Hand-over note after the visit to a farm-equipment distributor

They sell to spraying contractors and repair for them, and want their own battery-powered crop-spraying drone. Their customers treat small, wet or steep plots where a tractor sinks or cannot turn. They expect 2,000 machines a year.

What it must do:
- Carry 16 litres (16 kg) of spray, and hover fully loaded for at least 9 minutes on one battery.
- Take off at no more than 45 kg, with peak lift at least twice its take-off weight.
- Deliver at least 2.5 L/min over a 4 m swath, through the standard bayonet caps and 110° flat-fan tips that contractors already stock.
- Measure no more than 2.8 m over the rotor tips and 850 mm in height when ready to fly.
- Pack without tools into 1.4 × 0.85 m of pickup bed, blades not counted.

In the field one person changes the battery between fills, without tools and with the tank left in place. The tank must also come out without tools, for rinsing. Landings are rough: assume 5 g with a full tank. Spray gear will catch in the crop now and then, and must not bring the machine down or break each time.

Everything gets wet with pesticide and fertiliser, and is hosed down at night. After a crash, the distributor's workshop wants to exchange a damaged rotor, motor and its support as one unit, with hand tools.

Price: they need about 2,500 euros from us, without the battery. That is tight, so watch both the tooling and the number of different pieces.

Our side: we are a light-metal and plastics shop. We cannot laminate or cut carbon plate here, so any composite has to arrive ready made. Final assembly is a small crew with hand tools and simple jigs.

## Design

**What the load asks of the rotors**

I budget 22 kg empty with battery, so take-off is 38 kg. Hover then needs 38 × 9.81 / 4 = 93 N from each of four rotors.

Six rotors are the alternative. For the same disc area they would have a radius of 353 mm instead of 432, but they need half as many again of every motor, controller, joint and lock. The price decides for four. The cost of that choice is that a failed motor brings the machine down. The manual must therefore keep everyone off the plot during spraying, and the pilot farther away than a falling machine can travel. Whether that will do is still to be asked of the distributor; the remedy would be six rotors, as a parachute has no time to open at spraying height.

The 864 mm propellers stand on a 1,130 mm square. That leaves 266 mm between discs and gives 2.46 m over the tips on the diagonal.

Each motor drives its propeller directly. Hover takes about 3.6 N·m at 2,900 rpm, and the motor is rated for 4.8. Full thrust of 220 N takes about 8.3 N·m at 4,400 rpm, against a peak of 9.5. The controller then draws about 87 A; it is rated 80 A continuous and 120 A peak. Four of them make 348 A, within the battery socket's 400 A peak.

**Where 16 litres and a battery can sit**

The tank goes on top, with a narrow sump down through the frame. The main body's side area of 692 cm² × 250 mm gives 17.3 L, and the sump gives 4.1 L, before walls, facets and rounded edges. A flat-bottomed tank would stand about 58 mm taller and still fit the height limit, but its outlet would run dry sooner when the machine tilts.

The battery hangs behind the sump, under the tank's overhang. Loading it from above would mean lifting the tank first, so it comes in from below. One hand raises it 2.5 mm and the other opens two turn buttons. It then drops 230 mm and leaves between the rear legs. Raised lips beside each button's wing stop it turning while it carries the pack.

**A frame without carbon plate**

Two laser-cut 6061 decks, 1.9 mm thick, lie 52 mm apart on aluminium rails. One extruded channel, sawn to three lengths, makes all seven rails. A cast frame would need a large tool, while the sheets need none.

A rear arm brings 220 N × 0.74 m = 163 N·m. The decks take it as a couple: 163 / 0.054 = 3.0 kN in each. Four M5 screws per deck must hold this by friction. At 0.15 that takes 5.0 kN each, near their yield of 6.4, so it is not shown; stronger screws or a measured grip are needed. Dowels stand behind them.

**Arms that pack without tools**

Fixed arms would keep the motors 1.13 m apart, so the arms fold. The rear ones swing about 33°, until they lie along the frame, and the front ones 120°, which leaves them 10° off it. The rear pair must go first.

The arms are bought carbon tubes, 40 × 37 mm. At the socket's mouth a rear tube sees 220 × 678 / 1,683 mm³ = 89 MPa. Aluminium tubes of the same size would weigh 1.1 kg against 0.64 kg. Carbon is worth its price here, and I use it otherwise only in the bought blades.

An 8 mm pin stands on one side of each joint and an M8 swing bolt with a hand knob on the other; the faces butt on a land between them. An over-centre latch closes to one fixed length, so scatter in the castings would change its grip. A screw takes up the scatter. At full thrust the joint bears on its upper edge, 24 mm above the bolt: 163 / 0.024 = 6.8 kN, or 3.4 kN each for pin and bolt. The bolt yields at about 16 kN. A ball plunger clicks into the knob, but holds at most 0.4 N·m. Shaken free of friction, the thread pushes back with 3.4 kN × 1.25 mm / 2π = 0.7 N·m, so a firmer lock is needed.

The left joints are the right ones turned over. One extrusion die and one socket casting therefore serve all four corners.

**Spray gear that gives way**

Two pumps of 4 L/min feed eight 110-01 tips: 8 × 0.39 = 3.1 L/min at 3 bar. The booms hang under the motors, where the downwash spreads the spray. A silicone sleeve between stalk and boom bends when the boom catches in the crop. Hoses run outside the arms, so that a leak stays out of the tubes with the power cables.

**Pieces and processes at 2,000 a year**

- Tank: rotation-moulded HDPE with a 3 mm wall. A blow mould for this size would not pay back at this number. The skirt is moulded separately and welded on.
- Sockets and motor pods: die-cast A380, with draft. The sockets' seats are then bored, while the pods are only drilled and tapped.
- Hinge bases and leg seats: 6061 extrusions, which leave little more than bores, slots and threads to cut.
- Legs: bent 6061 tube, 22.2 × 1.6 mm.
- Liner, cap and strainer: moulded PP. Nose: ASA. Turn buttons, knobs and stalks: glass-filled nylon.
- Bought: motors, controllers, blades, tubes, pumps, battery, radars, flight controller and nozzles.

**Power and wet electronics**

The pack plugs itself into a socket in the tail. Two heavy leads run forward inside the right rail to a potted distribution board. One sheathed cable goes to each arm, through the hinge, with a coil in the tube that pays out when the arm folds. The board, motors, controllers and arm plugs are each sealed, so the bays can drain instead of having to be watertight. The battery and its plug, the flow meters, the empty sensor and the tail lamp's USB port are the weak spots when the machine is hosed. Their plain forms have no such rating, and a wet pack can short and burn, so all five are bought to IP66, which covers a strong water jet. The plug is tight only while the pack is in, so the manual has the machine hosed that way, with the pack switched off.

**Assembly and repair**

1. Rails, hinge bases and leg seats go onto the lower deck and are screwed down at once.
2. The board and wiring follow, then the upper deck, battery socket and liner.
3. The pump cradle and legs go on from below.
4. Each arm is built aside, pinned on, and plugged in through a hatch under the tank.
5. Nose, propellers, tank and battery come last.

To exchange an arm, the workshop takes off the tank and the nose cover, opens the hatch, frees the plug, hose and antenna lead, unlocks the joint and draws its hinge pin.

**Check against the brief**

- 16 L: not shown yet. Walls, facets and rounded edges take about 4 of the 21.4 L, which leaves 17, too close for a rough figure; the volume must be taken from the model before the mould is ordered, and the fill mark is to be set on the first tank.
- Hover of 9 minutes: to be tested. 1,140 Wh × 0.85 / 5,100 W = 11.4 minutes, or 10.6 at 40 kg.
- Take-off mass of 45 kg: met at the budgeted 38 kg. An early sum of the pieces comes nearer 24 kg empty, so about 40 kg; the first machine must be weighed.
- Lift twice the weight: met. 880 N / 373 N = 2.4, or 2.2 at 40 kg.
- Flow: met, 3.1 L/min. Swath: to be tested.
- Standard tips and caps: met.
- Span and height: met, 2.46 m and 759 mm.
- Packed size: met, about 1.25 × 0.77 m without blades. Holders for the blades are not included.
- Packing without tools: not met. The arms fold by hand, but a knob tightened by hand does not keep their joints shut in flight.
- Battery and tank without tools: met. That one person can manage the pack is yet to be proved. Raising the pack takes an estimated 126 N at the top of the stroke, and a harder shove can lift the tail of an empty machine. The drag of the plug's seal comes on top, and is still to be measured. A label on the tail, beside the lamp, therefore tells the user to hold a skid down with one foot.
- 5 g landing: to be tested. Each foot takes 466 N. The rear ones stand 125 mm outside and 90 mm behind their seats, which gives 466 × 154 / 499 mm³ = 144 MPa in the tube against a yield of 275. On two feet it would be 288, so the legs need a thicker wall before the test. Each battery wing sees 159 N × 11.8 mm / 75 mm³ = 25 MPa.
- Crop contact: to be tested. The sleeve bends, but its clamps hold on, so the pull of a hooked boom must be worked out.
- Hosing and chemicals: to be tested. IP67, to which motors, pumps and radars are bought, covers dipping but no jet; IP66 must be asked for too. Copper fungicides attack the bare aluminium tees and booms, which must become stainless steel or plastic.
- Arm exchange with hand tools: met.
- Price: not costed; quotes for tools and bought pieces must come before release. The shared rail section, shared arm joints, untooled decks and rotation-moulded tank serve it.

One more trade-off is the knob. Tightened by hand to 2 N·m it gives about 2 / (0.2 × 0.008) = 1.2 kN. With as much on the pin, that holds 2.4 kN × 24 mm = 58 N·m, while a rear arm brings 69 N·m in loaded hover, less some 12 for its own weight. The joint's lower edge thus eases open already in hover, and the whole joint tips on its upper edge whenever the rotor pulls harder. The bolt's load then cycles, so the joint needs a fatigue test. A ratcheting hand lever that clears both arm and nose must replace the knob, on a nut with a firmer lock than the ball plunger: 3.4 kN on the bolt takes 3,400 × 0.2 × 0.008 = 5.4 N·m, and the test must show how much more is needed. The knob's axis runs only 19 mm from the socket's barrel, so a longer lever cannot go round. Still to be worked out are its length, its ratchet, where it rests in flight, and its way past the nose and the front arm's clip when the bolt swings out.

1. Work out the lever, the firmer grip of the hinge bases' screws, the thicker legs, and the tees and booms that withstand copper; the model that follows has none of them.
2. Test lever and seals on the first machine; the release waits for both.

design.py (build123d, millimetres) builds the pieces and their assembly, and ends with product, the parts list, where each made piece names the folder of its shop programs. Its other words: bodies: what moves as one, the first standing still; joins: how the copies of a body hold; joints: a tree, each at 0 in the pose drawn; stops: copies that meet at the end of a range; followers: pushed along until they touch; cables: drawn only; order: each copy with the way it comes from, and how far; show: about six seconds of the product at work; bends: pressed aside as the other moves; yearly: how many are made in a year; spec: the ratings, loads, sizes and flows of such a product; drives: what moves each axis; tools: tool points with their payload; balances: it walks, flies, swims or balances. Part 1 of 5:

FILE: design.py
"""Crop-spraying quadcopter with a 16 litre tank on top. +x is the nose, -y the right side."""

import functools
import math

from build123d import *


UP = (Align.CENTER, Align.CENTER, Align.MIN)
DOWN = (Align.CENTER, Align.CENTER, Align.MAX)
SIDES = (-1, 1)  # right, left
PITCH = {3: 0.5, 4: 0.7, 5: 0.8, 6: 1.0, 8: 1.25}  # metric coarse threads
CLEAR = {3: 3.4, 4: 4.5, 5: 5.5, 6: 6.6}  # clearance holes
CLINCH_HOLE = {3: 4.2, 4: 5.4}
G18_D, G18_PITCH, G18_CORE = 9.728, 0.907, 8.8  # 1/8 pipe thread; taper plugs R1/8 seal in it with sealant
G14_D, G14_PITCH = 13.157, 1.337  # G1/4 pipe thread
G34_D, G34_PITCH = 26.441, 1.814  # G3/4 pipe thread
GRIP = 0.08  # what a collet, seal or plug is smaller than the piece that it holds
PILOT_D = 2.4  # for tapping screws 2.9
DOWEL_D, DOWEL_L, DOWEL_OUT, DOWEL_PRESS = 5, 12, 2.4, 0.02  # ISO 2338; they back up the screws' grip, which carries the arms' moment into the decks
LOWER_DOWEL_HOLE, UPPER_DOWEL_HOLE = 5.1, 5.3  # the lower deck locates the hinge bases; the upper one goes over all four at once
PEG_D, PEG_L, PEG_OUT, PEG_PLAY = 3, 6, 2.1, 0.2  # ISO 2338; they locate the rails
PLUNGER_D, PLUNGER_L, BALL_D, BALL_TRAVEL, DETENT_D, DETENT_GAP = 6, 14, 3.5, 1, 2.5, 0.2  # ball plunger M6 and the hole that it drops into
BALL_OUT = DETENT_GAP + (BALL_D - math.sqrt(BALL_D**2 - DETENT_D**2)) / 2

# Arms: front right, front left, rear right, rear left
ARMS = range(4)
ARM_NAME = ("front right", "front left", "rear right", "rear left")
ARM_SIDE = (-1, 1, -1, 1)
ARM_END = (1, 1, -1, -1)
MOTOR_XY, ARM_Z = 565, 460
ARM_SWEEP = {1: 50, -1: 147}  # off the nose
ARM_LENGTH = {1: 505, -1: 740}  # hinge face to rotor axis
FRONT_FOLD = 120
ROTOR_ANGLE = (33, -5, 101, 91)
ROTOR_TURN = (1, -1, -1, 1)  # 1 is anticlockwise from above
TUBE_D, TUBE_BORE, TUBE_SEAT = 40, 37, 40.2  # stock carbon tube 40 x 37, bonded with 0.1 of epoxy
RIVET_D, RIVET_HOLE, RIVET_GRIP, RIVET_BOSS_R, RIVET_Z = 4, 4.1, 7, 5, 25.2  # clock and lock the tube in socket and pod

# Frame: two decks with channel rails between them
BAY_H, DECK_T = 52, 1.9
FLOOR_Z, ROOF_Z = ARM_Z - BAY_H / 2, ARM_Z + BAY_H / 2
BELLY_Z, DECK_Z = FLOOR_Z - DECK_T, ROOF_Z + DECK_T
TAIL_X, BULKHEAD_X, FRONT_X = -224, 92, 294
RAIL_Y, RAIL_W, RAIL_WEB, RAIL_FLANGE, RAIL_LINE = 116, 16, 2.5, 5, 9
RAIL_ENDS = (-178, 248)
DECK_WAIST = 124  # half width behind the rear hinges; the strips beside the bay carry the tail
RAIL_SCREWS, RAIL_PEGS, CROSS_PEGS, WALL_PEGS = (-168, -60, 75, 155, 238), (-150, 222), (-52, 52), (-33, 33)
BUTTON_X = (10, -124)  # under the tank, under the battery
RAIL_PORTS, RAIL_PORT, RAIL_PORT_R, GROMMET_WALL = (127, 188), (44, 28), 7, 2  # slots that an arm's plug passes in line with its tube
BUFFER_X, BUFFER_D, BUFFER_H = -165, 20, 30  # stop for the folded rear arm
REST_AT, REST_POST_D, REST_THREAD = {1: 88, -1: 138}, 15.875, 9  # clips for the folded arms, measured from the hinge
REST_W, REST_T, REST_MOUTH, REST_BACK = 16, 1.0, 32, 25  # spring clip for 40 mm tube
CROSS_L, CROSS_SCREWS, CROSS_SPARES = 166, (-72, 72), (-30, 30)
CROSS_PORTS, CROSS_PORT_D, CROSS_PORT_BORE, TAIL_LAMP_SCREWS = (-50, 0, 50), 16, 12, (-20, 20)
LABEL_SIZE, LABEL_T, LABEL_Y = (36, 50), 0.5, 54  # on the tail rail, beside the lamp
WALL_X, WALL_Y, WALL_L, WALL_SCREWS = 149, 160, 78, (-24, 24)
SEAT_X, SEAT_Y = (275, -205), 110
SEAT_R, SEAT_LOBE, SEAT_LOBE_R, SEAT_FLAT = 15, 19, 6, 14.5
SEAT_CORE, SEAT_BORE, SEAT_LEAD_IN, SEAT_SLIT = 21.5, 22.622, 1, 2.5  # drilled 57/64 inch; the cross screw draws the slit seat onto the leg
BAY_ENDS, BAY_HALF, BAY_R, BAY_SPLIT = (-178, 89), 98, 8, -68
LINER_WALL, LINER_DEPTH, LINER_LIP, LINER_LIP_T, LINER_PLAY = 1.8, 64, 4, 2, 0.6
GUIDE_T, GUIDE_LEAD_IN, GUIDE_DRAFT = 1.2, 12, 0.55  # ribs in the liner
BATTERY_GUIDES, BATTERY_PLAY, SUMP_GUIDES, SUMP_PLAY = ((-160, -87), (-70, 70)), 0.3, ((-44, 66), (-60, 60)), 0.8  # along the sides, across the ends
KEY_Y, KEY_W, KEY_MOUTH, KEY_DEPTH = 40, 6, 16, 7  # groove in the battery's back; its rib stops a reversed pack at the liner's foot
BACKREST, BACKREST_R = ((0, -199, -177, 94), (50, -198, -178, 93), (74, -185, -178.5, 87)), 3  # behind the battery's head: height, back, front, half width
HATCH_X, HATCH_SIZE, HATCH_R = 166, (106, 170), 12  # over the plugs of the distribution board
LID_T, LID_LIP, LID_WALL, LID_SQUEEZE, LID_BARB = 2.5, 5, 3, 0.4, 0.8
PAD_SIZE, PAD_AT = (30, 10, 6), ((-30, 108), (190, 106))
SHOULDER_D, SHOULDER_L, SHOULDER_THREAD = 5, 20, 5  # the shoulder passes the deck and seats on the rail
BUTTON_H, BUTTON_REACH, BUTTON_W, BUTTON_T, BUTTON_TURN = SHOULDER_L - DECK_T - DETENT_GAP, 22, 11.4, 5, 90
WING_W, WING_R, WING_RIB_REACH, WING_RIB_H, WING_RIB_T = 18, 4, 11, 16, 3  # two wings carry the battery
BUTTON_HEEL_L, BUTTON_HEEL_ANGLE = 16, 105  # bears on the deck opposite the wing, so that the shoulder screw is only pulled
LEVER_L, LEVER_T, LEVER_DETENT, LEVER_ANGLE = 27, 4, 12.5, 90 - BUTTON_TURN / 2
STOP_AT, STOP_D, STOP_H, STOP_SLOT = 6.5, 3.4, 1.8, 3.8  # peg in an arc of the lower deck
BUMPER_AT, BUMPER_D, BUMPER_H, BUMPER_STEM, BUMPER_SQUEEZE = 18, 7, 3, 3, 1  # presses the tank onto its seat
GROMMET_HOLE, GROMMET_BORE, LOW_GROMMET, TOP_GROMMET = 20, 16, (198, 84), (254, 56)
BRIDGE_X, BRIDGE_SIZE, BRIDGE_SCREWS, BRIDGE_POCKET = -190, (22, 64, 50), (-22, 22), 20  # battery socket, mouth down under the upper deck
SHROUD, SHROUD_L, SHROUD_PLAY, SHROUD_FUNNEL = (12, 44), 28, 0.3, 3  # the battery's insulating plug
CONTACTS = [(0, y, 6) for y in (-13, 13)] + [(x, y, 1.5) for x in (-2.5, 2.5) for y in (-2.5, 2.5)]  # two poles, the CAN pair, its screen and a presence pin

# Legs
LEG_D, LEG_WALL = 22.225, 1.6
SKID_Y, KNEE_X, KNEE_R, HIP_Z, HIP_R = 235, 326, 100, 404, 66
FOOT_X, FOOT_D, FOOT_WAIST, FOOT_L, FOOT_RIB, FOOT_BORE = 295, 48, 38, 60, 13, 21.5

# Arm hinge: origin in the middle of the faces that butt, +x along the arm, the pin on the -y side. Lock
HINGE_HALF, BASE_L, BASE_WALLS = 24, 40, (3, 7)
BASE_SCREWS, BASE_DOWELS = [(x, y) for x in (-6.5, -33.5) for y in (-17.5, 17.5)], [(-20, y) for y in (-17.5, 17.5)]
LAND_Y, LAND_H = (-6, 16), 1  # the faces butt only here, midway between pin and bolt
HINGE_AT, KNUCKLE_R, KNUCKLE_H, FORK_GAP = (0, -35), 10, 30, 32.4
HINGE_PIN_D, HINGE_PIN_PLAY, BUSH_D, BUSH_L = 8, 0.03, 10, 7.5
PIN_HEAD_D, PIN_HEAD_H, PIN_GROOVE_D, PIN_GROOVE_W, PIN_TAIL, PIN_FLOAT = 12, 2.5, 6, 0.8, 2.5, 0.2  # groove for an E-clip DIN 6799 6
BOLT_AT, BOLT_D, BOLT_L, BOLT_THREAD, BOLT_EYE_D, BOLT_EYE_W, WAVE_GAP = (-13, 42), 8, 60, 46, 18, 9, 0.7  # swing bolt DIN 444 LB, threaded nearly to its eye
BOLT_SWING, BOLT_CLEAR, BOLT_STOWED = {1: 64.15, -1: 76.1}, 50, 10  # until its knob meets the nose or the front arm's clip; to fold; once folded
LUG_R, LUG_FEET, LUG_VOID = 8.5, (-2, -34), ((-27, 24), (-7, 24), (-7.5, 33), (-21.5, 33))
CATCH_X, CATCH_H, CATCH_SLOT, CATCH_SEAT_D, CATCH_SEAT = 20, 24, 8.6, 18.5, 2.5  # the nut sits in a counterbore, out of which the bolt cannot swing
CATCH_PLAN = ((1, 14), (CATCH_X, 14), (CATCH_X, 54), (12, 54), (1, 34))
CATCH_POCKET = ((5.5, 24.5), (14.5, 24.5), (14.5, 33.5), (5.5, 33.5))
GUSSET_T, GUSSET_Y, BLEND_R, BLEND_SINK, BLEND_SPAN = 5.5, 34, 2, 0.5, 90  # gusset and fillet lead the bolt's pull from the catch into the barrel
NUT_D, NUT_FLANGE, NUT_BODY_D, NUT_L, NUT_GROOVE, NUT_GROOVE_D, NUT_TURNS = 18, 3, 12, 14, (7, 9), 10.6, 4
KNOB_D, KNOB_CORE_D, KNOB_H, KNOB_WALL, KNOB_HUB_D, KNOB_RIBS, KNOB_RIB_R, KNOB_DETENT_R, KNOB_DETENTS = 36, 32, 20, 2.6, 17, 8, 2.4, 13.5, 12
WAY_D, WAY_MOUTH_D, WAY_BORE = 25, 30, 14  # for the arm's cable, with a bell-mouthed bush on each side of the joint
ARM_CABLE_D, SLACK_R, SLACK_PITCH, SLACK_RAMP, SLACK_SPAN = 11, 12.8, 112, 115, {1: (10, 445), -1: (10, 295)}  # a retractile coil in the tube pays out 73 for the front fold
SOCKET_L, SOCKET_H, SOCKET_WEB, SOCKET_FLOOR, SOCKET_R, SOCKET_DRAFT, SOCKET_GATE, SOCKET_RIVET = 62, 48, 22, 7, 23, 1.5, (5, 3), 20
SOCKET_POCKET, HEEL_CORE_AT, HEEL_CORE_D = ((9, -37), (19, -23), (19, -12), (5, -12), (5, -26), (8, -29.5)), (0.5, -45), 4.4
CLIP_W, CLIP_WALL, CLIP_BORE, HOSE_D, HOSE_DROP = 8, 3, 38.4, 8, 27
CLIP_AT = {1: (200, 350), -1: (280, 570)}  # from the hinge
ANTENNA_AT = {1: 118, -1: 178}
ANTENNA_SPAN = {1: (-88, 8), -1: (-165, 55)}
ANTENNA_D = {1: 7, -1: 10}
ANTENNA_Y = 28

# Motor pod: origin where the arm's axis meets the rotor's, +x outward
POD_R, POD_TOP, POD_DEPTH, POD_WALL, POD_ROOF, POD_SINK, POD_DRAFT = 42, 30, 44, 2.2, 3.5, 0.3, 3
POD_TUBE_END, POD_SHOULDER, POD_WAY_D, POD_RIVETS = -48, 3, 32, (-100, -62)
POD_TOP_NECK = ((-112, 23, 23), (-75, 23.2, 23.6), (-50, 24.4, 25.6), (-24, 29, 28.5))  # x, half width, height
POD_BOWL_NECK = ((-112, 23, 23.5), (-80, 23.4, 29.5), (-52, 24.6, 38), (-20, 29, 42.5))
POD_SCREWS = [(x, y) for x in (-100, -62) for y in (-28.5, 28.5)]
POD_TOP_EDGE, POD_BOWL_EDGE, POD_GATE = 4, 18, (16, 2)
POD_LUG_R, POD_LUG_H, POD_SADDLES = 5.5, 8, (-109, -58)
POD_LEAD_HOLE, POD_LEAD_D, POD_DRAIN, POD_DRAIN_D = (-22, 0), 12, (20, 0), 3
DRIVER_SIZE, DRIVER_SCREWS, DRIVER_Z, DRIVER_GLAND_X = (44, 42, 15), (-26, 26), -36, (-30, -19)
LENS_D, LENS_FLANGE_D, LENS_X, LENS_L, LENS_WALL = 30, 33, 33.5, 24, 2
LAMP_BOARD_D, LAMP_BOARD_T, LAMP_PADS = 30, 1.6, (-3, 3)

# Motor 9616, 100 rpm/V: origin in the middle of its foot
MOTOR_D, MOTOR_CAN, MOTOR_H, MOTOR_PCD, MOTOR_PILOT = 104, (13, 42), 54, 56, 20
STATOR_D, STATOR_Z, STATOR_TEETH, MAGNETS = 96, (17, 33), 24, 28
TOOTH_W, AIR_GAP, MAGNET_GAP, CAN_WALL = 4.4, 0.5, 2, 2  # the steel can carries the magnets' flux
SHAFT_D, BEARING_D, BEARING_W, BEARING_Z = 12, 28, 8, (6, 28)  # bearings 6001

# Folding propeller 34 x 11: origin on the motor's boss
PROP_R, BLADE_PIVOT, BLADE_FOLD = 432, 30, 90
HUB_T, HUB_R, HUB_END_R, HUB_PCD, HUB_PILOT = 3.04, 18, 12, 22, 8
ROOT_T, ROOT_R, WASHER_T, WASHER_D, SPACER_D = 7.5, 14, 1.5, 24, 30
SPACER_H = ROOT_T + 2 * WASHER_T
PIVOT_D, PIVOT_L, PIVOT_THREAD, PIVOT_PLAY = 8, 16, 11, 0.1  # ISO 7379; the shoulder ends inside the lower plate, so that the lock nut sets the blade's friction
BLADE = (  # from the pivot: leading edge, trailing edge, pitch angle, thickness, rise
    (6, 12, -12, 0, 6.8, 0), (20, 13, -13, 0, 6.8, 0), (36, 15, -18, 5, 6.2, 0.4), (56, 21, -30, 14, 5.1, 2), (82, 26, -42, 19, 4.5, 3.5),
    (115, 28, -46, 17, 4.5, 4.5), (160, 27, -43, 13, 4.4, 5.5), (220, 24, -37, 10, 4.1, 7), (280, 20, -31, 8, 3.6, 9),
    (335, 15, -25, 7, 3, 11), (375, 10, -21, 6, 2.4, 12.5), (PROP_R - BLADE_PIVOT, 2, -17, 6, 1.8, 13.5))
BLADE_CAMBER, BLADE_LAND = 0.04, 1.0

# Spray stalk: origin under the pod
STALK_FLANGE_D, STALK_FLANGE_T, STALK_PCD, STALK_L, STALK_D = 36, 3, 26, 98, (15.5, 12.7)
STALK_RIB_T, STALK_RIB_H = 1.8, 16
BREAK_D, BREAK_BORE, BREAK_L, BREAK_Z = 18, 12, 28, -114
BAND_W, BAND_T, BAND_BORE, BAND_IN = 7, 0.6, 17.6, 6  # ear clamps on the sleeve's ends
TEE_D, TEE_H, TEE_SPIGOT, TEE_SEAT, TEE_PORT_DEPTH, ELBOW_THREAD = 25, 24, 12, 9.6, 7.5, 6
BOOM_Z = BREAK_Z - TEE_H / 2
BOOM_D, BOOM_WALL, BOOM_HALF, NOZZLE_Y, BOOM_FEED = 9.525, 1.2, 78, 85, 5
ELBOW_OUT, ELBOW_RISE = 13, 20
NOZZLE_TOP, NOZZLE_L, VALVE_DROP = -16, 64, 38

# Tank: origin in the middle of the aircraft, in the plane on which the tank rests
TANK_Z, TANK_HALF, TANK_WALL, TANK_EDGE, TANK_BLEND = DECK_Z + PAD_SIZE[2], 125, 3, 10, 1.5
TANK_SIDE = ((-66, 0), (216, 0), (222, 54), (262, 90), (182, 180), (8, 180), (-12, 212), (-180, 212), (-188, 126), (-162, 90), (-66, 76))
TANK_FACETS = (  # three points each: the tail's taper, the shoulder, the front shoulder
    ((-88, 125, 0), (-188, 74, 0), (-88, 125, 100)), ((0, 125, 142), (100, 125, 142), (0, 68, 212)), ((100, 125, 142), (195, 125, 66), (226, 70, 130)))
SUMP_X, SUMP_HALF, SUMP_FLOOR, SUMP_EDGE, DISH_D, DISH_DEPTH = (-64, 84), 93, -150, 14, (110, 58), 5
SKIRT_Z, SKIRT_STEP, SKIRT_WALL, SKIRT_TAPER, SKIRT_GATEWAY = -199, 1.5, 3, 4, (40, 30)  # the tank stands on it, with the outlet inside
FLUTE_X, FLUTE_Z, FLUTE_R, FLUTE_DEPTH = (-28, 10, 48), (-170, -108), 11, 4
HANDLE_SIDE, HANDLE_HALF = ((-36, 130), (-16, 200), (10, 242), (154, 242), (222, 130)), 18
EYE_SIDE = ((17, 165), (17, 219), (147, 219), (162, 165))
NECK_X, NECK_D, NECK_TOP, NECK_MOUTH = -78, 104, 260, 78
NECK_LEAD, RIDGE_Z, RIDGE_SPAN, RIDGE_H, RIDGE_W = 16, 247, 130, 3.2, 4  # two-start thread, broken at the parting line
CAP_H, CAP_BORE, CAP_WALL, CAP_RIBS, CAP_DRAFT = 44, 112, 2.6, 16, 1
CAP_LUG_R, CAP_LUG_W, CAP_LUG_T = NECK_D / 2 + 0.8, 28, 3
GASKET_D, GASKET_BORE, GASKET_T, GASKET_SET = 101, 86, 4, 2.7  # closed-cell EPDM sponge, which a hand's 4 N m squeezes by a third
STRAINER_D, STRAINER_FLANGE, STRAINER_H, STRAINER_WALL = 77.6, 84, 50, 1.6
STRAINER_SLOTS, STRAINER_SLOT, STRAINER_SLOT_R = 16, (20, 2.4), 21  # keeps leaves out; the fine filter is in the outlet
OUTLET_X, OUTLET_Z, OUTLET_HOLE = sum(SUMP_X) / 2, SUMP_FLOOR - DISH_DEPTH, 32
OUTLET_D, OUTLET_FLANGE_D, OUTLET_L = 38, 50, 12  # spin-weld boss G3/4
FILTER_COLLAR, FILTER_THREAD, COUPLING_THREAD = 8, 12, 7
VENT_X, VENT_D = -157, 12
NOTCH_Z = FLOOR_Z - SHOULDER_L - BUMPER_H + BUMPER_SQUEEZE  # the ledge that the turn buttons press on
NOTCH_W, NOTCH_H, NOTCH_DEPTH = 46, 22, 11

# Battery 14S 22 Ah: it goes in from below, so that the tank stays in place
BATTERY_X, BATTERY_HALF, BATTERY_Z = (-174, -73), 94, (265, DECK_Z + LINER_LIP_T)
HEAD_H, HEAD_STEP = (72, 66), 3  # at the back and the front; its sides stand in from the case's, so that switch and rib pass the liner
HEAD_SEAM_Z, HEAD_RIB_X, HEAD_SCREWS = 12, -104, ((-161, 22), (-161, 56), (-86, 22), (-86, 52))
HANG_Z, HANG_LIP, HANG_PLAY, HANG_NOTCH_H = FLOOR_Z - SHOULDER_L + BUTTON_T, 1.5, 0.75, 10  # each wing lies between two lips, and cannot turn while it carries the pack
BATTERY_RAISE, BATTERY_DROP = 2.5, 230  # up to the liner's foot, which frees the wings; down until the head passes under the tail
CUSHION_SIZE, CUSHION_T, CUSHION_SET, CUSHION_Y = (12, 12), 10, 7.5, 45  # soft closed-cell EPDM sponge, which keeps the pack down on the wings
LEDGE_X, LEDGE_HALF, LEDGE_Z, LEDGE_H, LEDGE_GROOVE = -199, 55, BELLY_Z - CUSHION_SET, (18, 24), 6  # on the pack's back, with the plug; its groove takes the liner's foot

# Nose: origin on the upper deck's front edge
NOSE_PLAN = ((-68, 122), (0, 119), (124, 84), (187, 30))
NOSE_RIM = ((-90, 0.3), (1, 0.3), (24, -20), (200, -48))
NOSE_WALL, NOSE_DRAFT, NOSE_EDGE = 2, 3, 5
NOSE_FACETS = (  # three points each: the back under the tank, the top, the shoulder
    ((-60, 0, 58), (-60, 50, 58), (-18, 0, 96)), ((-15, 0, 95), (-15, 50, 95), (184, 0, 21)), ((-64, 120, 64), (124, 82, 12), (-15, 60, 95)))
SPINE_RISE, SPINE_FLANK = 5, ((-15, 38, 95), (184, 13, 21), (-15, 32, 100))
NOSE_POSTS = [(x, side * y, z) for x, y, z in ((24, 80, 32), (116, 52, 14)) for side in SIDES]
CAMERA_X, CAMERA_Z, CAMERA_EYE = 162, -26, 16
TRAY_FLOOR, TRAY_WALL, TRAY_LAP, TRAY_TONGUE = BELLY_Z - DECK_Z, 2.4, 4, (21, 100)
TRAY_EAR_Y, TRAY_EAR, TRAY_GUSSET = 61, (17, 20, 3), (60, 3.4)  # ears on the upper deck, which carry the nose's weight
BOSS_H = 8
MOUNTS = [(x, y) for x in (22, 86) for y in (-38, 38)]  # dampers under the flight controller
DAMPER_H, PLATE_T = 10, 1.52
PILOT_X, PILOT_SIZE, PILOT_SCREWS = 54, (72, 50, 20), [(x, y) for x in (-30, 30) for y in (-19, 19)]
LOOKOUT_X, UNIT_SCREWS = 128, (-22, 22)  # obstacle radar
LINK_X, LINK_SIZE, LINK_SCREWS = 254, (34, 58, 18), (-34, 34)  # data link
GNSS_X, GNSS_D, GNSS_Z, GNSS_SCREWS = 106, 52, 73, (-31, 31)  # far forward, clear of the tank's shadow and of the heavy currents
TRAY_DRAINS, TRAY_DRAIN_D = [(145, y) for y in (-42, 42)], 4

# Distribution board, potted in its tray
BOARD_X, BOARD_SIZE, BOARD_R, BOARD_T, STANDOFF_H = 190, (144, 104), 4, 2, 8
POT_WALL, POT_GAP, POT_UNDER, POT_OVER, POT_RIM, POT_DRAFT, POT_EAR_R = 2, 1.5, 3, 8, 1, 1, 5
POT_Z = BELLY_Z + STANDOFF_H
BOARD_Z = POT_Z + POT_WALL + POT_UNDER
BOARD_SCREWS, BOARD_PEGS = [(x, y) for x in (-55, 55) for y in (-61, 61)], [(x, y) for x in (-67, 28, 67) for y in (-47, 47)]
MOUTH_Y, PLUG_Z, PLUG_L, PLUG_NOSE, PIN_PLAY = 44, 17, 26, 9, 0.3
ARM_PLUG_X, PUMP_PLUG_X, PILOT_PLUG_X = {1: -4, -1: -28}, 18, 8
# Sealed sockets: the plug's section, the socket's depth, and its pins as (across, behind the mouth, hole)
ARM_PLUG = ((20, 13), 24, ((-5.5, 18, 4), (5.5, 18, 4), (-2, 8, 1), (2, 8, 1)))
PUMP_PLUG = ((11, 9), 16, [(x, 10, 1.4) for x in (-3.5, 0, 3.5)])
PILOT_PLUG = ((22, 9), 16, [(x, 11, 0.9) for x in range(-9, 10, 2)])
TERMINALS, TERMINAL_W, TERMINAL_BARREL, TERMINAL_HOLE, BATTERY_LEAD_D = ((-61, -8), (-45, 11)), 16, 22, 2.2, 9  # plus, minus
TERMINAL_PINS = [(x, y) for x in (-2, 2, -6, 6) for y in (-2, 2, -6, 6)]

# Cradle under the hub
CHEEK_Y, CHEEK_T, CHEEK_R, CHEEK_FLANGE, CHEEK_LINE, CHEEK_FOOT_Z = 44, 1.9, 2, 22, 32, 276
CHEEK_TOP, CHEEK_FOOT, CHEEK_SCREWS = (107, 272), (150, 224), (122, 254)
CHEEK_WAIST = ((109, 345), (272, 296))
CHEEK_WINDOW = ((160, 408), (184, 408), (184, 312), (168, 312), (160, 335))
RADAR_X, RADAR_SIZE, RADAR_SCREWS = 187, (84, 88, 18), (-26, 26)
PUMP_X, PUMP_OFF, PUMP_Z, PUMP_PORT_Z = 229, 34, 290, 20
PUMP_SCREWS = [(x, z) for x in (-34, 34) for z in (48, 84)]
METER_X, METER_OFF, METER_Z, METER_SCREWS, METER_FORK = 134, 18, 372, (-18, 18), 35
MANIFOLD_D, MANIFOLD_BODY, MANIFOLD_STEM, MANIFOLD_HALF, MANIFOLD_BORE, MANIFOLD_PORT = 25, 40, 12, 60, 7, 7


def turned(point, angle, about=(0, 0)):
    c, s = math.cos(math.radians(angle)), math.sin(math.radians(angle))
    return (about[0] + point[0] * c - point[1] * s, about[1] + point[0] * s + point[1] * c)


def ring_of(pcd, count=4, start=45):
    return [turned((pcd / 2, 0), start + 360 * k / count) for k in range(count)]


def tip(k):
    """Where arm k's axis meets its rotor's, +x outward."""
    return Pos(ARM_END[k] * MOTOR_XY, ARM_SIDE[k] * MOTOR_XY, ARM_Z) * Rot(0, 0, ARM_SIDE[k] * ARM_SWEEP[ARM_END[k]])


def root(k):
    return tip(k) * Pos(-ARM_LENGTH[ARM_END[k]], 0, 0)


def hinge(k):
    """The left hinges are the right ones turned over."""
    return root(k) * Rot(90 + 90 * ARM_SIDE[k], 0, 0)


def folded(k, angle):
    """Where the hinge's frame on arm k goes when the arm is folded."""
    return hinge(k) * Pos(*HINGE_AT) * Rot(0, 0, -angle) * Pos(-HINGE_AT[0], -HINGE_AT[1])


def spot(place, *point):
    return tuple(round(v, 3) for v in (place * Pos(*point)).position)


def way(place, *direction):
    return tuple(round(v, 5) for v in (place * Pos(*direction)).position - place.position)


def facet(points, side, inset, within):
    """The plane through three points, mirrored for the right side, facing away from within and moved in by inset."""
    a, b, c = (Vector(x, side * y, z) for x, y, z in points)
    normal = (b - a).cross(c - a).normalized()
    normal = normal if normal.dot(a - Vector(within)) > 0 else -normal
    return Plane(a - normal * inset, z_dir=normal)


def creases(part, hollow):
    """The sharp edges of a solid: its hollow ones, or its raised ones."""
    beside = {}
    for face in part.faces():
        for edge in face.edges():
            beside.setdefault(edge, []).append(face)
    sharp = [edge for edge in part.edges() if len(beside[edge]) == 2 and Vector.dot(*[face.normal_at(edge @ 0.5) for face in beside[edge]]) < 0.9999]
    return [edge for edge in sharp if edge.is_interior == hollow]


def web(radius, at, *feet):
    """A round lug at a point, with straight flanks that run to two feet."""
    touch = []
    for foot, hand in zip(feet, (1, -1)):
        dx, dy = foot[0] - at[0], foot[1] - at[1]
        touch.append(turned((radius, 0), math.degrees(math.atan2(dy, dx) + hand * math.acos(radius / math.hypot(dx, dy))), at))
    away = math.degrees(math.atan2(2 * at[1] - feet[0][1] - feet[1][1], 2 * at[0] - feet[0][0] - feet[1][0]))
    with BuildSketch() as lug:
        with BuildLine():
            Polyline(touch[0], *feet, touch[1])
            ThreePointArc(touch[1], turned((radius, 0), away, at), touch[0])
        make_face()
    return lug.sketch


def drafted(sketch, height, draft):
    """A prism that is parted on z = 0 and tapers both ways."""
    face = sketch.face() if sketch.face().normal_at().Z > 0 else -sketch.face()
    with BuildPart() as prism:
        extrude(face, amount=height / 2, taper=draft)
        mirror(about=Plane.XY)
    return prism.part


@functools.cache
def tapped(size, depth):
    """A blind tapped hole that runs down from z = 0, drilled three pitches deeper than its thread."""
    with BuildPart() as hole:
        Cylinder(size / 2, depth, align=DOWN)
        Cylinder((size - PITCH[size]) / 2, depth + 3 * PITCH[size], align=DOWN)
    return hole.part


def lathe_part(*outline):
    """A solid of revolution about z from its half section (radius, z)."""
    with BuildPart() as part:
        with BuildSketch(Plane.XZ):
            Polygon(*outline, align=None)
        revolve(axis=Axis.Z)
    return part.part


def make_ring(outside, bore, length):
    with BuildPart() as ring:
        Cylinder(outside / 2, length, align=UP)
        Hole(bore / 2)
    return ring.part


# ---- Frame

def rail_section():
    """The extruded channel: the web's outer face on the first axis's zero, the flanges toward +."""
    h = BAY_H / 2
    with BuildSketch() as section:
        Polygon((0, -h), (RAIL_W, -h), (RAIL_W, RAIL_FLANGE - h), (RAIL_WEB, RAIL_FLANGE - h), (RAIL_WEB, h - RAIL_FLANGE), (RAIL_W, h - RAIL_FLANGE), (RAIL_W, h), (0, h), align=None)
        fillet([v for v in section.vertices() if v.X == RAIL_WEB], 2)
        fillet([v for v in section.vertices() if v.X in (0, RAIL_W)], 0.5)
    return section.sketch


def rounded(size, radius, grow=0.0):
    with BuildSketch() as outline:
        RectangleRounded(size[0] + 2 * grow, size[1] + 2 * grow, radius + grow)
    return outline.sketch


def make_rail(ends, screws, pegs, web_holes, ports=()):
    with BuildPart() as rail:
        extrude(Plane.YZ.offset(ends[0]) * rail_section(), amount=ends[1] - ends[0], dir=(1, 0, 0))
        with Locations(*[(x, RAIL_LINE) for x in screws]):
            Hole(2)  # M4 through both flanges
        with Locations(*[(x, RAIL_LINE) for x in pegs]):
            Hole((PEG_D - DOWEL_PRESS) / 2)
        for x, d in web_holes:
            with Locations(Plane.XZ * Pos(x, 0)):
                Hole(d / 2)
        for x in ports:
            extrude(Plane.XZ * Pos(x, 0) * rounded(RAIL_PORT, RAIL_PORT_R), amount=RAIL_W, both=True, mode=Mode.SUBTRACT)
    return rail.part


KNUCKLE_REAR = spot(hinge(3), *HINGE_AT)
BUFFER_GAP, BUFFER_RUN = KNUCKLE_REAR[1] - RAIL_Y - BUFFER_H, KNUCKLE_REAR[0] - BUFFER_X + BUFFER_D / 2
TUBE_OFF = -HINGE_AT[1] - TUBE_D / 2
REAR_FOLD = round(180 - ARM_SWEEP[-1] + math.degrees(math.atan2(BUFFER_GAP, BUFFER_RUN) + math.asin(TUBE_OFF / math.hypot(BUFFER_GAP, BUFFER_RUN))), 2)  # the tube meets the buffer
FOLD = {1: FRONT_FOLD, -1: REAR_FOLD}
REST_FOOT_Y = {1: WALL_Y, -1: RAIL_Y}
REST_TOP = {ARM_END[k]: spot(folded(k, FOLD[ARM_END[k]]), REST_AT[ARM_END[k]], -REST_BACK) for k in (1, 3)}
REST_X = {end: round(at[0], 1) for end, at in REST_TOP.items()}
REST_L = {end: round(at[1] - REST_FOOT_Y[end], 1) for end, at in REST_TOP.items()}
REST_LEAN = {end: round(180 - ARM_SWEEP[end] - FOLD[end]) for end in FOLD}

SIDE_RAIL = (RAIL_ENDS, RAIL_SCREWS + BUTTON_X, RAIL_PEGS, [(BUFFER_X, CLINCH_HOLE[4]), (REST_X[-1], CLEAR[5])], RAIL_PORTS)
CROSS_RAIL = ((-CROSS_L / 2, CROSS_L / 2), CROSS_SCREWS + CROSS_SPARES, CROSS_PEGS, [(x, CROSS_PORT_D) for x in CROSS_PORTS] + [(x, CLINCH_HOLE[3]) for x in TAIL_LAMP_SCREWS])
HUB_WALL = ((-WALL_L / 2, WALL_L / 2), WALL_SCREWS, WALL_PEGS, [(REST_X[1] - WALL_X, CLEAR[5])])


def make_side_rail():
    return make_rail(*SIDE_RAIL)


def make_cross_rail():
    return make_rail(*CROSS_RAIL)


def make_hub_wall():
    return make_rail(*HUB_WALL)


def rest_top(end):
    """The post's top face, which lies parallel to the folded tube."""
    return Pos(0, 0, REST_L[end]) * Rot(0, REST_LEAN[end], 0)


def make_rest_post(end):
    """Carries the clip for a folded arm; its foot is on z = 0."""
    with BuildPart() as post:
        Cylinder(REST_POST_D / 2, REST_L[end] + REST_POST_D, align=UP)
        split(bisect_by=Plane(rest_top(end)), keep=Keep.BOTTOM)
        with Locations(Rot(180, 0, 0)):
            add(tapped(5, REST_THREAD), mode=Mode.SUBTRACT)
        with Locations(rest_top(end)):
            add(tapped(5, REST_THREAD), mode=Mode.SUBTRACT)
    return post.part


def make_front_rest():
    return make_rest_post(1)


def make_rear_rest():
    return make_rest_post(-1)


SEAT_SCREWS = [turned((SEAT_LOBE, 0), a) for a in (-45, 45)]
SEAT_INNER = SEAT_SCREWS[0][0] + SEAT_LOBE_R


def seat_section():
    with BuildSketch() as section:
        Circle(SEAT_R)
        with Locations((SEAT_SCREWS[0][0], 0)):
            SlotCenterToCenter(2 * SEAT_SCREWS[1][1], 2 * SEAT_LOBE_R, rotation=90)
        lean = math.degrees(math.acos((SEAT_R - SEAT_LOBE_R) / SEAT_LOBE))
        Polygon(turned((SEAT_R, 0), -45 - lean), turned((SEAT_LOBE_R, 0), -45 - lean, SEAT_SCREWS[0]), turned((SEAT_LOBE_R, 0), 45 + lean, SEAT_SCREWS[1]), turned((SEAT_R, 0), 45 + lean), align=None)
        with Locations((-SEAT_FLAT, 0)):
            Rectangle(5, 20, align=(Align.MAX, Align.CENTER), mode=Mode.SUBTRACT)
        Circle(SEAT_CORE / 2, mode=Mode.SUBTRACT)
    return section.sketch


def make_leg_seat():
    """Corner post of the frame; +x points to the frame's middle."""
    with BuildPart() as seat:
        extrude(seat_section(), amount=BAY_H / 2, both=True)
        with Locations(Pos(0, 0, -BAY_H / 2) * Rot(180, 0, 0)):
            CounterSinkHole(SEAT_BORE / 2, SEAT_BORE / 2 + SEAT_LEAD_IN, counter_sink_angle=90)
        Box(SEAT_SLIT, 2 * SEAT_R, BAY_H, align=(Align.CENTER, Align.MIN, Align.CENTER), mode=Mode.SUBTRACT)
        with Locations(*[Pos(*at, end * BAY_H / 2) * Rot(90 - 90 * end, 0, 0) for at in SEAT_SCREWS for end in SIDES]):
            add(tapped(5, 10), mode=Mode.SUBTRACT)
        with Locations(Plane.YZ):
            Cylinder(2.5, 30, align=UP, mode=Mode.SUBTRACT)  # M5 for the cross screw
            Cylinder(CLEAR[5] / 2, 30, align=DOWN, mode=Mode.SUBTRACT)
    return seat.part


SIDE_RAILS = [Pos(0, side * RAIL_Y, ARM_Z) * Rot(90 + 90 * side, 0, 0) for side in SIDES]
CROSS_RAILS = [Pos(x, 0, ARM_Z) * Rot(0, 0, a) for x, a in ((TAIL_X, -90), (BULKHEAD_X, -90), (FRONT_X, 90))]
HUB_WALLS = [Pos(WALL_X, side * WALL_Y, ARM_Z) * Rot(90 + 90 * side, 0, 0) for side in SIDES]
SEATS = [Pos(SEAT_X[k // 2], ARM_SIDE[k] * SEAT_Y, ARM_Z) * Rot(0, 0, -ARM_SIDE[k] * (90 + 45 * ARM_END[k])) for k in ARMS]
RAILS = list(zip(CROSS_RAILS + SIDE_RAILS + HUB_WALLS, [CROSS_SCREWS + CROSS_SPARES] * 2 + [CROSS_SCREWS] + [RAIL_SCREWS] * 2 + [WALL_SCREWS] * 2, [CROSS_PEGS] * 3 + [RAIL_PEGS] * 2 + [WALL_PEGS] * 2))
RAIL_HOLES = [spot(place, x, RAIL_LINE, 0)[:2] for place, screws, _ in RAILS for x in screws]
BUTTONS = [(x, side * (RAIL_Y - RAIL_LINE)) for x in BUTTON_X for side in SIDES]
OUTWARD = {side: Rot(0, 0, 90 - 90 * side) for side in SIDES}  # turns +y to that side
BUTTON_SEATS = [Pos(x, side * (RAIL_Y - RAIL_LINE)) * OUTWARD[side] for x in BUTTON_X for side in SIDES]
PEG_HOLES = [spot(place, x, RAIL_LINE, 0)[:2] for place, _, pegs in RAILS for x in pegs]
DOWEL_HOLES = [spot(hinge(k), *at)[:2] for k in ARMS for at in BASE_DOWELS]
NOSE_HOLES = [(FRONT_X - RAIL_LINE, y) for y in CROSS_SPARES]
EAR_HOLES = [(FRONT_X - RAIL_LINE, y) for y in CROSS_SCREWS]
POST_HOLES = [spot(hinge(k), *at)[:2] for k in ARMS for at in BASE_SCREWS] + [spot(place, *at)[:2] for place in SEATS for at in SEAT_SCREWS]
CHEEK_HOLES = [(x, side * CHEEK_LINE) for side in SIDES for x in CHEEK_SCREWS]
BOARD_HOLES = [(BOARD_X + x, y) for x, y in BOARD_SCREWS]


def deck_outline(dowel_hole):
    """What both decks share: the outline round rails and hinge bases, the bay, and the screw holes."""
    rear, front = [lambda x, y, k=k: spot(hinge(k), x, y)[:2] for k in (3, 1)]
    edge = HINGE_HALF
    left = [(FRONT_X, SEAT_Y + SEAT_R + 2), front(-BASE_L, edge), front(-1, edge), front(-1, -edge), front(-BASE_L, -edge), rear(-BASE_L, edge), rear(-1, edge), rear(-1, -edge), rear(-22, -edge),
            (rear(-22, -edge)[0] - 9, DECK_WAIST), (TAIL_X, SEAT_Y + SEAT_R + 2)]
    with BuildSketch() as deck:
        Polygon(*left, *[(x, -y) for x, y in reversed(left)], align=None)
        fillet([v for v in deck.vertices() if v.X == TAIL_X], 14)
        fillet([v for v in deck.vertices() if v.X > TAIL_X + 15], 4)
        with Locations((sum(BAY_ENDS) / 2, 0)):
            RectangleRounded(BAY_ENDS[1] - BAY_ENDS[0] + 2 * LINER_PLAY, 2 * (BAY_HALF + LINER_PLAY), BAY_R + LINER_PLAY, mode=Mode.SUBTRACT)
        with Locations(*RAIL_HOLES, *BUTTONS, *NOSE_HOLES):
            Circle(CLEAR[4] / 2, mode=Mode.SUBTRACT)
        with Locations(*POST_HOLES):
            Circle(CLEAR[5] / 2, mode=Mode.SUBTRACT)
        with Locations(*DOWEL_HOLES):
            Circle(dowel_hole / 2, mode=Mode.SUBTRACT)
    return deck.sketch


def make_lower_deck():
    with BuildPart() as deck:
        extrude(deck_outline(LOWER_DOWEL_HOLE), amount=DECK_T, dir=(0, 0, 1))
        with Locations(*[(x, side * SEAT_Y) for x in SEAT_X for side in SIDES]):
            Hole(SEAT_BORE / 2 + SEAT_LEAD_IN)
        with Locations(*[(LOW_GROMMET[0], side * LOW_GROMMET[1]) for side in SIDES]):
            Hole(GROMMET_HOLE / 2)
        with Locations(*BUTTONS):
            Hole(CLEAR[SHOULDER_D] / 2)
        short = math.degrees((STOP_SLOT - STOP_D) / 2 / STOP_AT)
        with BuildLine(mode=Mode.PRIVATE) as arc:
            CenterArc((0, 0), STOP_AT, LEVER_ANGLE + short, BUTTON_TURN - 2 * short)
        with BuildSketch():
            with Locations(*BUTTON_SEATS):
                SlotArc(arc.wire(), STOP_SLOT)
                with Locations(*[turned((LEVER_DETENT, 0), LEVER_ANGLE + a) for a in (0, BUTTON_TURN)]):
                    Circle(DETENT_D / 2)
            with Locations((BRIDGE_X, 0)):
                RectangleRounded(2 * (BAY_ENDS[0] - BRIDGE_X), SHROUD[1] + 12, 3)  # well clear of the battery's plug
                Rectangle(2 * SHROUD[0], SHROUD[1] + 12, align=(Align.MIN, Align.CENTER))
        extrude(amount=DECK_T, mode=Mode.SUBTRACT)
        with Locations(*PEG_HOLES):
            Hole((PEG_D + PEG_PLAY) / 2)
        with Locations(*CHEEK_HOLES):
            Hole(CLINCH_HOLE[4] / 2)
        with Locations(*BOARD_HOLES):
            Hole(CLINCH_HOLE[3] / 2)
    return deck.part


def make_upper_deck():
    with BuildPart() as deck:
        extrude(deck_outline(UPPER_DOWEL_HOLE), amount=DECK_T, dir=(0, 0, 1))
        with BuildSketch():
            with Locations((HATCH_X, 0)):
                RectangleRounded(*HATCH_SIZE, HATCH_R)
        extrude(amount=DECK_T, mode=Mode.SUBTRACT)
        with Locations(*[(TOP_GROMMET[0], side * TOP_GROMMET[1]) for side in SIDES]):
            Hole(GROMMET_HOLE / 2)
        with Locations(*[(LINK_X, y) for y in LINK_SCREWS]):
            Hole(CLINCH_HOLE[3] / 2)
        with Locations(*[(BRIDGE_X, y) for y in BRIDGE_SCREWS]):
            Hole(CLEAR[4] / 2)
    return deck.part


def make_hub_lid():
    """Rubber plug for the hatch, pressed in by hand; z = 0 is the upper deck. The tank over it keeps it in."""
    with BuildPart() as lid:
        extrude(rounded(HATCH_SIZE, HATCH_R, LID_LIP), amount=LID_T, taper=2)
        extrude(rounded(HATCH_SIZE, HATCH_R, LID_SQUEEZE), amount=-DECK_T)
        extrude(Pos(0, 0, -DECK_T) * rounded(HATCH_SIZE, HATCH_R, LID_BARB), amount=-LID_WALL, taper=25)
        extrude(rounded(HATCH_SIZE, HATCH_R, LID_SQUEEZE - LID_WALL), amount=-DECK_T - LID_WALL, taper=-2, mode=Mode.SUBTRACT)
    return lid.part


WELLS = ((BAY_ENDS[0] + LINER_WALL, BAY_SPLIT - 1), (BAY_SPLIT + 1, BAY_ENDS[1] - LINER_WALL))  # the battery's, the sump's


def liner_wells():
    """The two wells, each with a lead-in at the top."""
    with BuildPart() as wells:
        for x0, x1 in WELLS:
            mouth = Pos((x0 + x1) / 2, 0) * rounded((x1 - x0, 2 * (BAY_HALF - LINER_WALL)), BAY_R - LINER_WALL)
            extrude(mouth, amount=-LINER_DEPTH, taper=0.6)
            extrude(mouth, amount=LINER_LIP_T, taper=-15)
    return wells.part


def backrest(inset=0):
    """Stands behind the battery's head, and sheds spills off the socket's screws; with inset, its hollow, which is open below."""
    with BuildPart() as rest:
        for z, back, front, half in BACKREST:
            with BuildSketch(Plane.XY.offset(min(z, BACKREST[-1][0] - inset))):
                with Locations(((back + front) / 2, 0)):
                    RectangleRounded(front - back - 2 * inset, 2 * (half - inset), BACKREST_R - inset)
        loft(ruled=True)
    return rest.part


def guide_rib(reach):
    """Stands on a wall at y = 0, and reaches so far toward +y at the liner's foot."""
    lean = math.tan(math.radians(GUIDE_DRAFT))
    with BuildPart() as rib:
        for depth, out in ((LINER_DEPTH, reach), (GUIDE_LEAD_IN, reach - (LINER_DEPTH - GUIDE_LEAD_IN) * lean), (0, max(reach - 3.5, -0.2))):
            with BuildSketch(Plane.XY.offset(-depth)):
                with Locations((0, -0.6)):
                    Rectangle(GUIDE_T + 2 * depth * lean, out + 0.6, align=(Align.CENTER, Align.MIN))
        loft(ruled=True)
    return rib.part


def guide_ribs():
    """Eight ribs round the battery, eight round the sump, and the battery's key."""
    wall = BAY_HALF - LINER_WALL
    with BuildPart() as ribs:
        for well, ends, half, (xs, ys), play in zip(WELLS, (BATTERY_X, SUMP_X), (BATTERY_HALF, SUMP_HALF), (BATTERY_GUIDES, SUMP_GUIDES), (BATTERY_PLAY, SUMP_PLAY)):
            with Locations(*[Pos(x, side * wall) * OUTWARD[-side] for x in xs for side in SIDES]):
                add(guide_rib(wall - half - play))
            for x, end, angle in zip(well, ends, (-90, 90)):
                with Locations(*[Pos(x, y) * Rot(0, 0, angle) for y in ys]):
                    add(guide_rib(abs(x - end) - play))
        with Locations(Pos(WELLS[0][0], KEY_Y) * Rot(0, 0, -90)):
            add(guide_rib(BATTERY_X[0] - WELLS[0][0] + KEY_DEPTH - 1))
    return ribs.part


def make_bay_liner():
    """Guides tank and battery through the frame and keeps liquid off the leads; z = 0 is the upper deck."""
    with BuildPart() as liner:
        with BuildSketch():
            with Locations((sum(BAY_ENDS) / 2, 0)):
                RectangleRounded(BAY_ENDS[1] - BAY_ENDS[0], 2 * BAY_HALF, BAY_R)
        extrude(amount=-LINER_DEPTH, taper=0.6)
        with BuildSketch():
            with Locations((sum(BAY_ENDS) / 2, 0)):
                RectangleRounded(BAY_ENDS[1] - BAY_ENDS[0] + 2 * LINER_LIP, 2 * (BAY_HALF + LINER_LIP), BAY_R + LINER_LIP)
            for x in BUTTON_X:
                with Locations((x, 0)):
                    SlotCenterToCenter(2 * (RAIL_Y - RAIL_LINE), 15, rotation=90)
        extrude(amount=LINER_LIP_T)
        add(backrest())
        add(backrest(LINER_WALL), mode=Mode.SUBTRACT)
        add(liner_wells(), mode=Mode.SUBTRACT)
        add(guide_ribs())
        with Locations(*BUTTONS):
            Hole(CLEAR[4] / 2)
    return liner.part


def make_tank_pad():
    with BuildPart() as pad:
        with BuildSketch():
            RectangleRounded(*PAD_SIZE[:2], 3)
        extrude(amount=PAD_SIZE[2])
    return pad.part


def make_battery_cushion():
    with BuildPart() as cushion:
        extrude(rounded(CUSHION_SIZE, 3), amount=CUSHION_T)
    return cushion.part


PLUNGER_AT = turned((LEVER_DETENT, 0), LEVER_ANGLE)


def button_moulding():
    """z = 0 faces the lower deck; the wing points to -y when it locks."""
    with BuildPart() as button:
        with BuildSketch(Plane.XY.offset(-BUTTON_H)):
            with Locations((0, -BUTTON_REACH)):
                RectangleRounded(WING_W, BUTTON_REACH + WING_R, WING_R, align=(Align.CENTER, Align.MIN))
        extrude(amount=BUTTON_T, taper=1.5)
        for z, reach, thick in ((BUTTON_T, WING_RIB_REACH, WING_RIB_T), (WING_RIB_H, BUTTON_W / 2 - 1, WING_RIB_T - 0.4)):
            with BuildSketch(Plane.XY.offset(z - BUTTON_H)):
                Rectangle(thick, reach, align=(Align.CENTER, Align.MAX))
        loft()
        for length, angle in ((LEVER_L, LEVER_ANGLE), (BUTTON_HEEL_L, BUTTON_HEEL_ANGLE)):
            with BuildSketch(Plane.XY.offset(-BUTTON_H)):
                with Locations(turned((length / 2, 0), angle)):
                    SlotOverall(length, LEVER_T + 0.4, rotation=angle)
            extrude(amount=BUTTON_H, taper=0.7)
        for at, bore in (((0, 0), SHOULDER_D + 0.2), (PLUNGER_AT, PLUNGER_D - 1.6)):
            with Locations((*at, -BUTTON_H)):
                Cone(BUTTON_W / 2 + 0.3, BUTTON_W / 2, BUTTON_H, align=UP)
                Cone(bore / 2, bore / 2 + 0.16, BUTTON_H, align=UP, mode=Mode.SUBTRACT)
        with Locations(turned((STOP_AT, 0), LEVER_ANGLE)):
            Cylinder(STOP_D / 2, STOP_H, align=UP)
        with Locations((0, -BUMPER_AT)):
            Hole(BUMPER_STEM / 2)
    return button.part


def make_turn_button():
    with BuildPart() as button:
        add(button_moulding())
        with Locations(PLUNGER_AT):
            Hole(PLUNGER_D / 2)  # M6
    return button.part

# ---- Legs

def leg_corners(side):
    """The leg's centre line as corners with their bend radii, from the front seat to the rear one."""
    rise = Vector(0, side * (SEAT_Y - SKID_Y), HIP_Z - FOOT_D / 2)
    knees = []
    for x, end in zip(SEAT_X, (1, -1)):
        out, up = KNEE_X - end * x, rise.length - KNEE_R
        lean = math.atan2(out, up) + math.asin(KNEE_R / math.hypot(out, up))
        knees.append(Vector(x + end * rise.length * math.tan(lean), side * SKID_Y, FOOT_D / 2))
    (top_front, top_rear), (hip_front, hip_rear) = [[Vector(x, side * SEAT_Y, z) for x in SEAT_X] for z in (ROOF_Z - 0.5, HIP_Z)]
    return [top_front, hip_front, *knees, hip_rear, top_rear], [HIP_R, KNEE_R, KNEE_R, HIP_R]


def bends(corners, radii):
    """For each corner: where its arc starts and ends, the headings there, and the angle that it turns."""
    found = []
    for a, b, c, radius in zip(corners, corners[1:], corners[2:], radii):
        into, out = (b - a).normalized(), (c - b).normalized()
        angle = into.get_angle(out)
        reach = radius * math.tan(math.radians(angle / 2))
        found.append((b - into * reach, into, b + out * reach, out, angle))
    return found


def make_leg(side):
    corners, radii = leg_corners(side)
    with BuildPart() as leg:
        with BuildLine() as path:
            last = corners[0]
            for start, heading, end, _, _ in bends(corners, radii):
                Line(last, start)
                TangentArc(start, end, tangent=heading)
                last = end
            Line(last, corners[-1])
        with BuildSketch(Plane(corners[0], z_dir=(0, 0, -1))):
            Circle(LEG_D / 2)
            Circle(LEG_D / 2 - LEG_WALL, mode=Mode.SUBTRACT)
        sweep(path=path.wire())
        with Locations(*[SEATS[k] * Rot(0, 90, 0) for k in ARMS if ARM_SIDE[k] == side]):
            Cylinder(CLEAR[5] / 2, 2 * LEG_D, mode=Mode.SUBTRACT)
    return leg.part


def make_right_leg():
    return make_leg(-1)


def make_left_leg():
    return make_leg(1)


def make_foot():
    """Ribbed rubber sleeve along z."""
    step = (FOOT_L - FOOT_RIB) / 2
    with BuildPart() as foot:
        with BuildSketch(Plane.XZ) as section:
            with Locations((FOOT_BORE / 2, 0)):
                Rectangle((FOOT_WAIST - FOOT_BORE) / 2, FOOT_L, align=(Align.MIN, Align.CENTER))
                with GridLocations(0, step, 1, 3):
                    Rectangle((FOOT_D - FOOT_BORE) / 2, FOOT_RIB, align=(Align.MIN, Align.CENTER))
            fillet(section.vertices().group_by(Axis.X)[-1], 3)
            fillet([v for v in section.vertices() if abs(v.X - FOOT_WAIST / 2) < 0.01], 1.5)
        revolve(axis=Axis.Z)
    return foot.part


# ---- Arm hinge

def base_section():
    with BuildSketch() as section:
        with Locations((-LAND_H, 0)):
            Rectangle(BASE_L - LAND_H, 2 * HINGE_HALF, align=(Align.MAX, Align.CENTER))
        fillet(section.vertices().group_by(Axis.X)[0], 2)
        Polygon((-LAND_H, LAND_Y[0] - LAND_H), (0, LAND_Y[0]), (0, LAND_Y[1]), (-LAND_H, LAND_Y[1] + LAND_H), align=None)
        add(web(KNUCKLE_R, HINGE_AT, (-22, -HINGE_HALF), (-LAND_H, -HINGE_HALF)))
        add(web(LUG_R, BOLT_AT, *[(x, HINGE_HALF) for x in LUG_FEET]))
        with BuildSketch(mode=Mode.SUBTRACT) as voids:
            with Locations((-BASE_WALLS[1], 0)):
                Rectangle(BASE_L - sum(BASE_WALLS), WAY_D + 1, align=(Align.MAX, Align.CENTER))
            Polygon(*LUG_VOID, align=None)
            fillet(voids.vertices(), 2)
    return section.sketch


def make_hinge_base():
    with BuildPart() as base:
        extrude(base_section(), amount=BAY_H / 2, both=True)
        with Locations((0, -HINGE_HALF)):
            Box(80, 30, FORK_GAP, align=(Align.CENTER, Align.MAX, Align.CENTER), mode=Mode.SUBTRACT)
        with Locations((0, HINGE_HALF, WAVE_GAP / 2)):
            Box(80, 30, BOLT_EYE_W + WAVE_GAP, align=(Align.CENTER, Align.MIN, Align.CENTER), mode=Mode.SUBTRACT)
        with Locations(Plane.YZ):
            CounterSinkHole(WAY_D / 2, WAY_MOUTH_D / 2, counter_sink_angle=90)
        with Locations(*[(*at, BAY_H / 2) for at in (HINGE_AT, BOLT_AT)]):
            CounterSinkHole(HINGE_PIN_D / 2, HINGE_PIN_D / 2 + 0.4, counter_sink_angle=90)
        for end in SIDES:
            with Locations(*[Pos(*at, end * BAY_H / 2) * Rot(90 - 90 * end, 0, 0) for at in BASE_SCREWS]):
                add(tapped(5, 10), mode=Mode.SUBTRACT)
            with Locations(*[Pos(*at, end * BAY_H / 2) * Rot(90 - 90 * end, 0, 0) for at in BASE_DOWELS]):
                CounterSinkHole((DOWEL_D - DOWEL_PRESS) / 2, DOWEL_D / 2 + 0.3, DOWEL_L - 1, 90)
                Hole(DOWEL_D / 2 - 0.1, DOWEL_L)
    return base.part


HEEL = [turned((x, -HINGE_HALF - HINGE_AT[1]), FRONT_FOLD, HINGE_AT) for x in (-11, -8)]  # meets the base's side when a front arm is folded
LOCK_DETENT_Y = BOLT_AT[1] - KNOB_DETENT_R


def socket_cores():
    """What the three slides form: the tube's seat with its stock, the ways for cable and plunger, and the slot for the bolt."""
    with BuildPart() as seat:
        with Locations(Plane.YZ.offset(SOCKET_FLOOR)):
            Cone(TUBE_SEAT / 2 - 1.3, TUBE_SEAT / 2 - 0.3, SOCKET_L - SOCKET_FLOOR, align=UP)
    with BuildPart() as leads:
        with Locations(Plane.YZ):
            Cone(WAY_D / 2 + 0.2, WAY_D / 2, SOCKET_FLOOR, align=UP)
            Cone(WAY_MOUTH_D / 2, WAY_D / 2, (WAY_MOUTH_D - WAY_D) / 2, align=UP)
            with Locations((LOCK_DETENT_Y, 0)):
                Cone(PLUNGER_D / 2 - 0.55, PLUNGER_D / 2 - 1.3, CATCH_X, align=UP)
    with BuildPart() as slot:
        with BuildSketch(Plane.YZ) as section:
            floor, half = BOLT_AT[1] - BOLT_D / 2, CATCH_SLOT / 2
            Polygon((floor, -half), (floor + 40, -half - 1.2), (floor + 40, half + 1.2), (floor, half), align=None)
            fillet(section.vertices().group_by(Axis.X)[0], 3)
        extrude(amount=CATCH_X + 2)
    return seat.part, leads.part, slot.part


def plan(corners, radius=0.0):
    with BuildSketch() as outline:
        Polygon(*corners, align=None)
        if radius:
            fillet(outline.vertices(), radius)
    return outline.sketch


def catch_root():
    """A gusset that carries the catch's outer wall onto the barrel above and below, and a fillet between that wall and the barrel."""
    foot = CATCH_X - BLEND_SINK
    with BuildPart() as gusset:
        with BuildSketch(Plane.YZ):
            add(web(SOCKET_R - 0.1, (0, 0), (GUSSET_Y, CATCH_H / 2), (GUSSET_Y, -CATCH_H / 2)))
        extrude(amount=SOCKET_L)
        add(drafted(plan(((CATCH_X - GUSSET_T, 0), (CATCH_X, 0), (CATCH_X, BOLT_AT[1]), (CATCH_X - GUSSET_T, BOLT_AT[1]))), SOCKET_H, SOCKET_DRAFT), mode=Mode.INTERSECT)
    with BuildPart() as blend:
        with BuildSketch(Plane.XY.rotated((-BLEND_SPAN / 2, 0, 0))):
            with Locations((foot, SOCKET_R)):
                Rectangle(2 * BLEND_R, 2 * BLEND_R)
            with Locations((foot + BLEND_R, SOCKET_R + BLEND_R)):
                Circle(BLEND_R, mode=Mode.SUBTRACT)
        revolve(axis=Axis.X, revolution_arc=BLEND_SPAN)
    return gusset.part, blend.part


@functools.cache
def socket_casting():
    """Parted on z = 0: a barrel on a flange, with the knuckle on one side and the catch for the swing bolt on the other."""
    with BuildPart() as socket:
        with BuildSketch(mode=Mode.PRIVATE) as knuckle:
            add(web(KNUCKLE_R, HINGE_AT, (0, -HINGE_HALF), (SOCKET_WEB - 6, -HINGE_HALF)))
            Polygon(HINGE_AT, HEEL[1], HEEL[0], (HEEL[0][0] + SOCKET_GATE[0] + 2, HEEL[0][1]), (SOCKET_WEB, -24), (SOCKET_WEB, -10), (1, -10), (0, -HINGE_HALF), align=None)
            fillet([knuckle.vertices().sort_by_distance(near)[0] for near in ((0, -HINGE_HALF), turned((KNUCKLE_R, 0), 245, HINGE_AT))], 1.5)
        for outline, pocket, high, floor in ((knuckle.sketch, SOCKET_POCKET, KNUCKLE_H, 2.5), (plan(CATCH_PLAN, 2), CATCH_POCKET, CATCH_H, PLUNGER_D / 2 + 2.5)):
            add(drafted(outline, high, SOCKET_DRAFT))
            with Locations(*[(0, 0, end * (high / 2 + 1)) for end in SIDES]):
                add(drafted(plan(pocket, 2), high + 2 - 2 * floor, 2 * SOCKET_DRAFT), mode=Mode.SUBTRACT)
        with Locations(*[Pos(*HEEL_CORE_AT, end * KNUCKLE_H / 2) * Rot(90 + 90 * end, 0, 0) for end in SIDES]):
            Cone(HEEL_CORE_D / 2, HEEL_CORE_D / 2 - 0.7, KNUCKLE_H / 2 - 2.5, align=UP, mode=Mode.SUBTRACT)
        with BuildPart() as flange:
            with BuildSketch():
                Rectangle(2 * SOCKET_FLOOR, 2 * HINGE_HALF)
            extrude(amount=SOCKET_H / 2, both=True, taper=SOCKET_DRAFT)
            fillet(flange.edges().filter_by(Axis.X).filter_by(lambda e: abs(e.center().Z) > 1), 9)
            split(bisect_by=Plane.YZ)
        with Locations(Plane.YZ):
            Cylinder(SOCKET_R, SOCKET_L, align=UP)
        for piece in catch_root():
            add(piece)
        with Locations(Pos(SOCKET_RIVET, 0), Pos(SOCKET_RIVET, 0) * Rot(180, 0, 0)):
            Cone(RIVET_BOSS_R + 2, RIVET_BOSS_R, RIVET_Z, align=UP)
        for core in socket_cores():
            add(core, mode=Mode.SUBTRACT)
        with Locations(Pos(*HINGE_AT), Pos(*HINGE_AT) * Rot(180, 0, 0)):
            Cone(BUSH_D / 2 - 0.8, BUSH_D / 2 - 0.2, KNUCKLE_H / 2, align=UP, mode=Mode.SUBTRACT)
    return socket.part
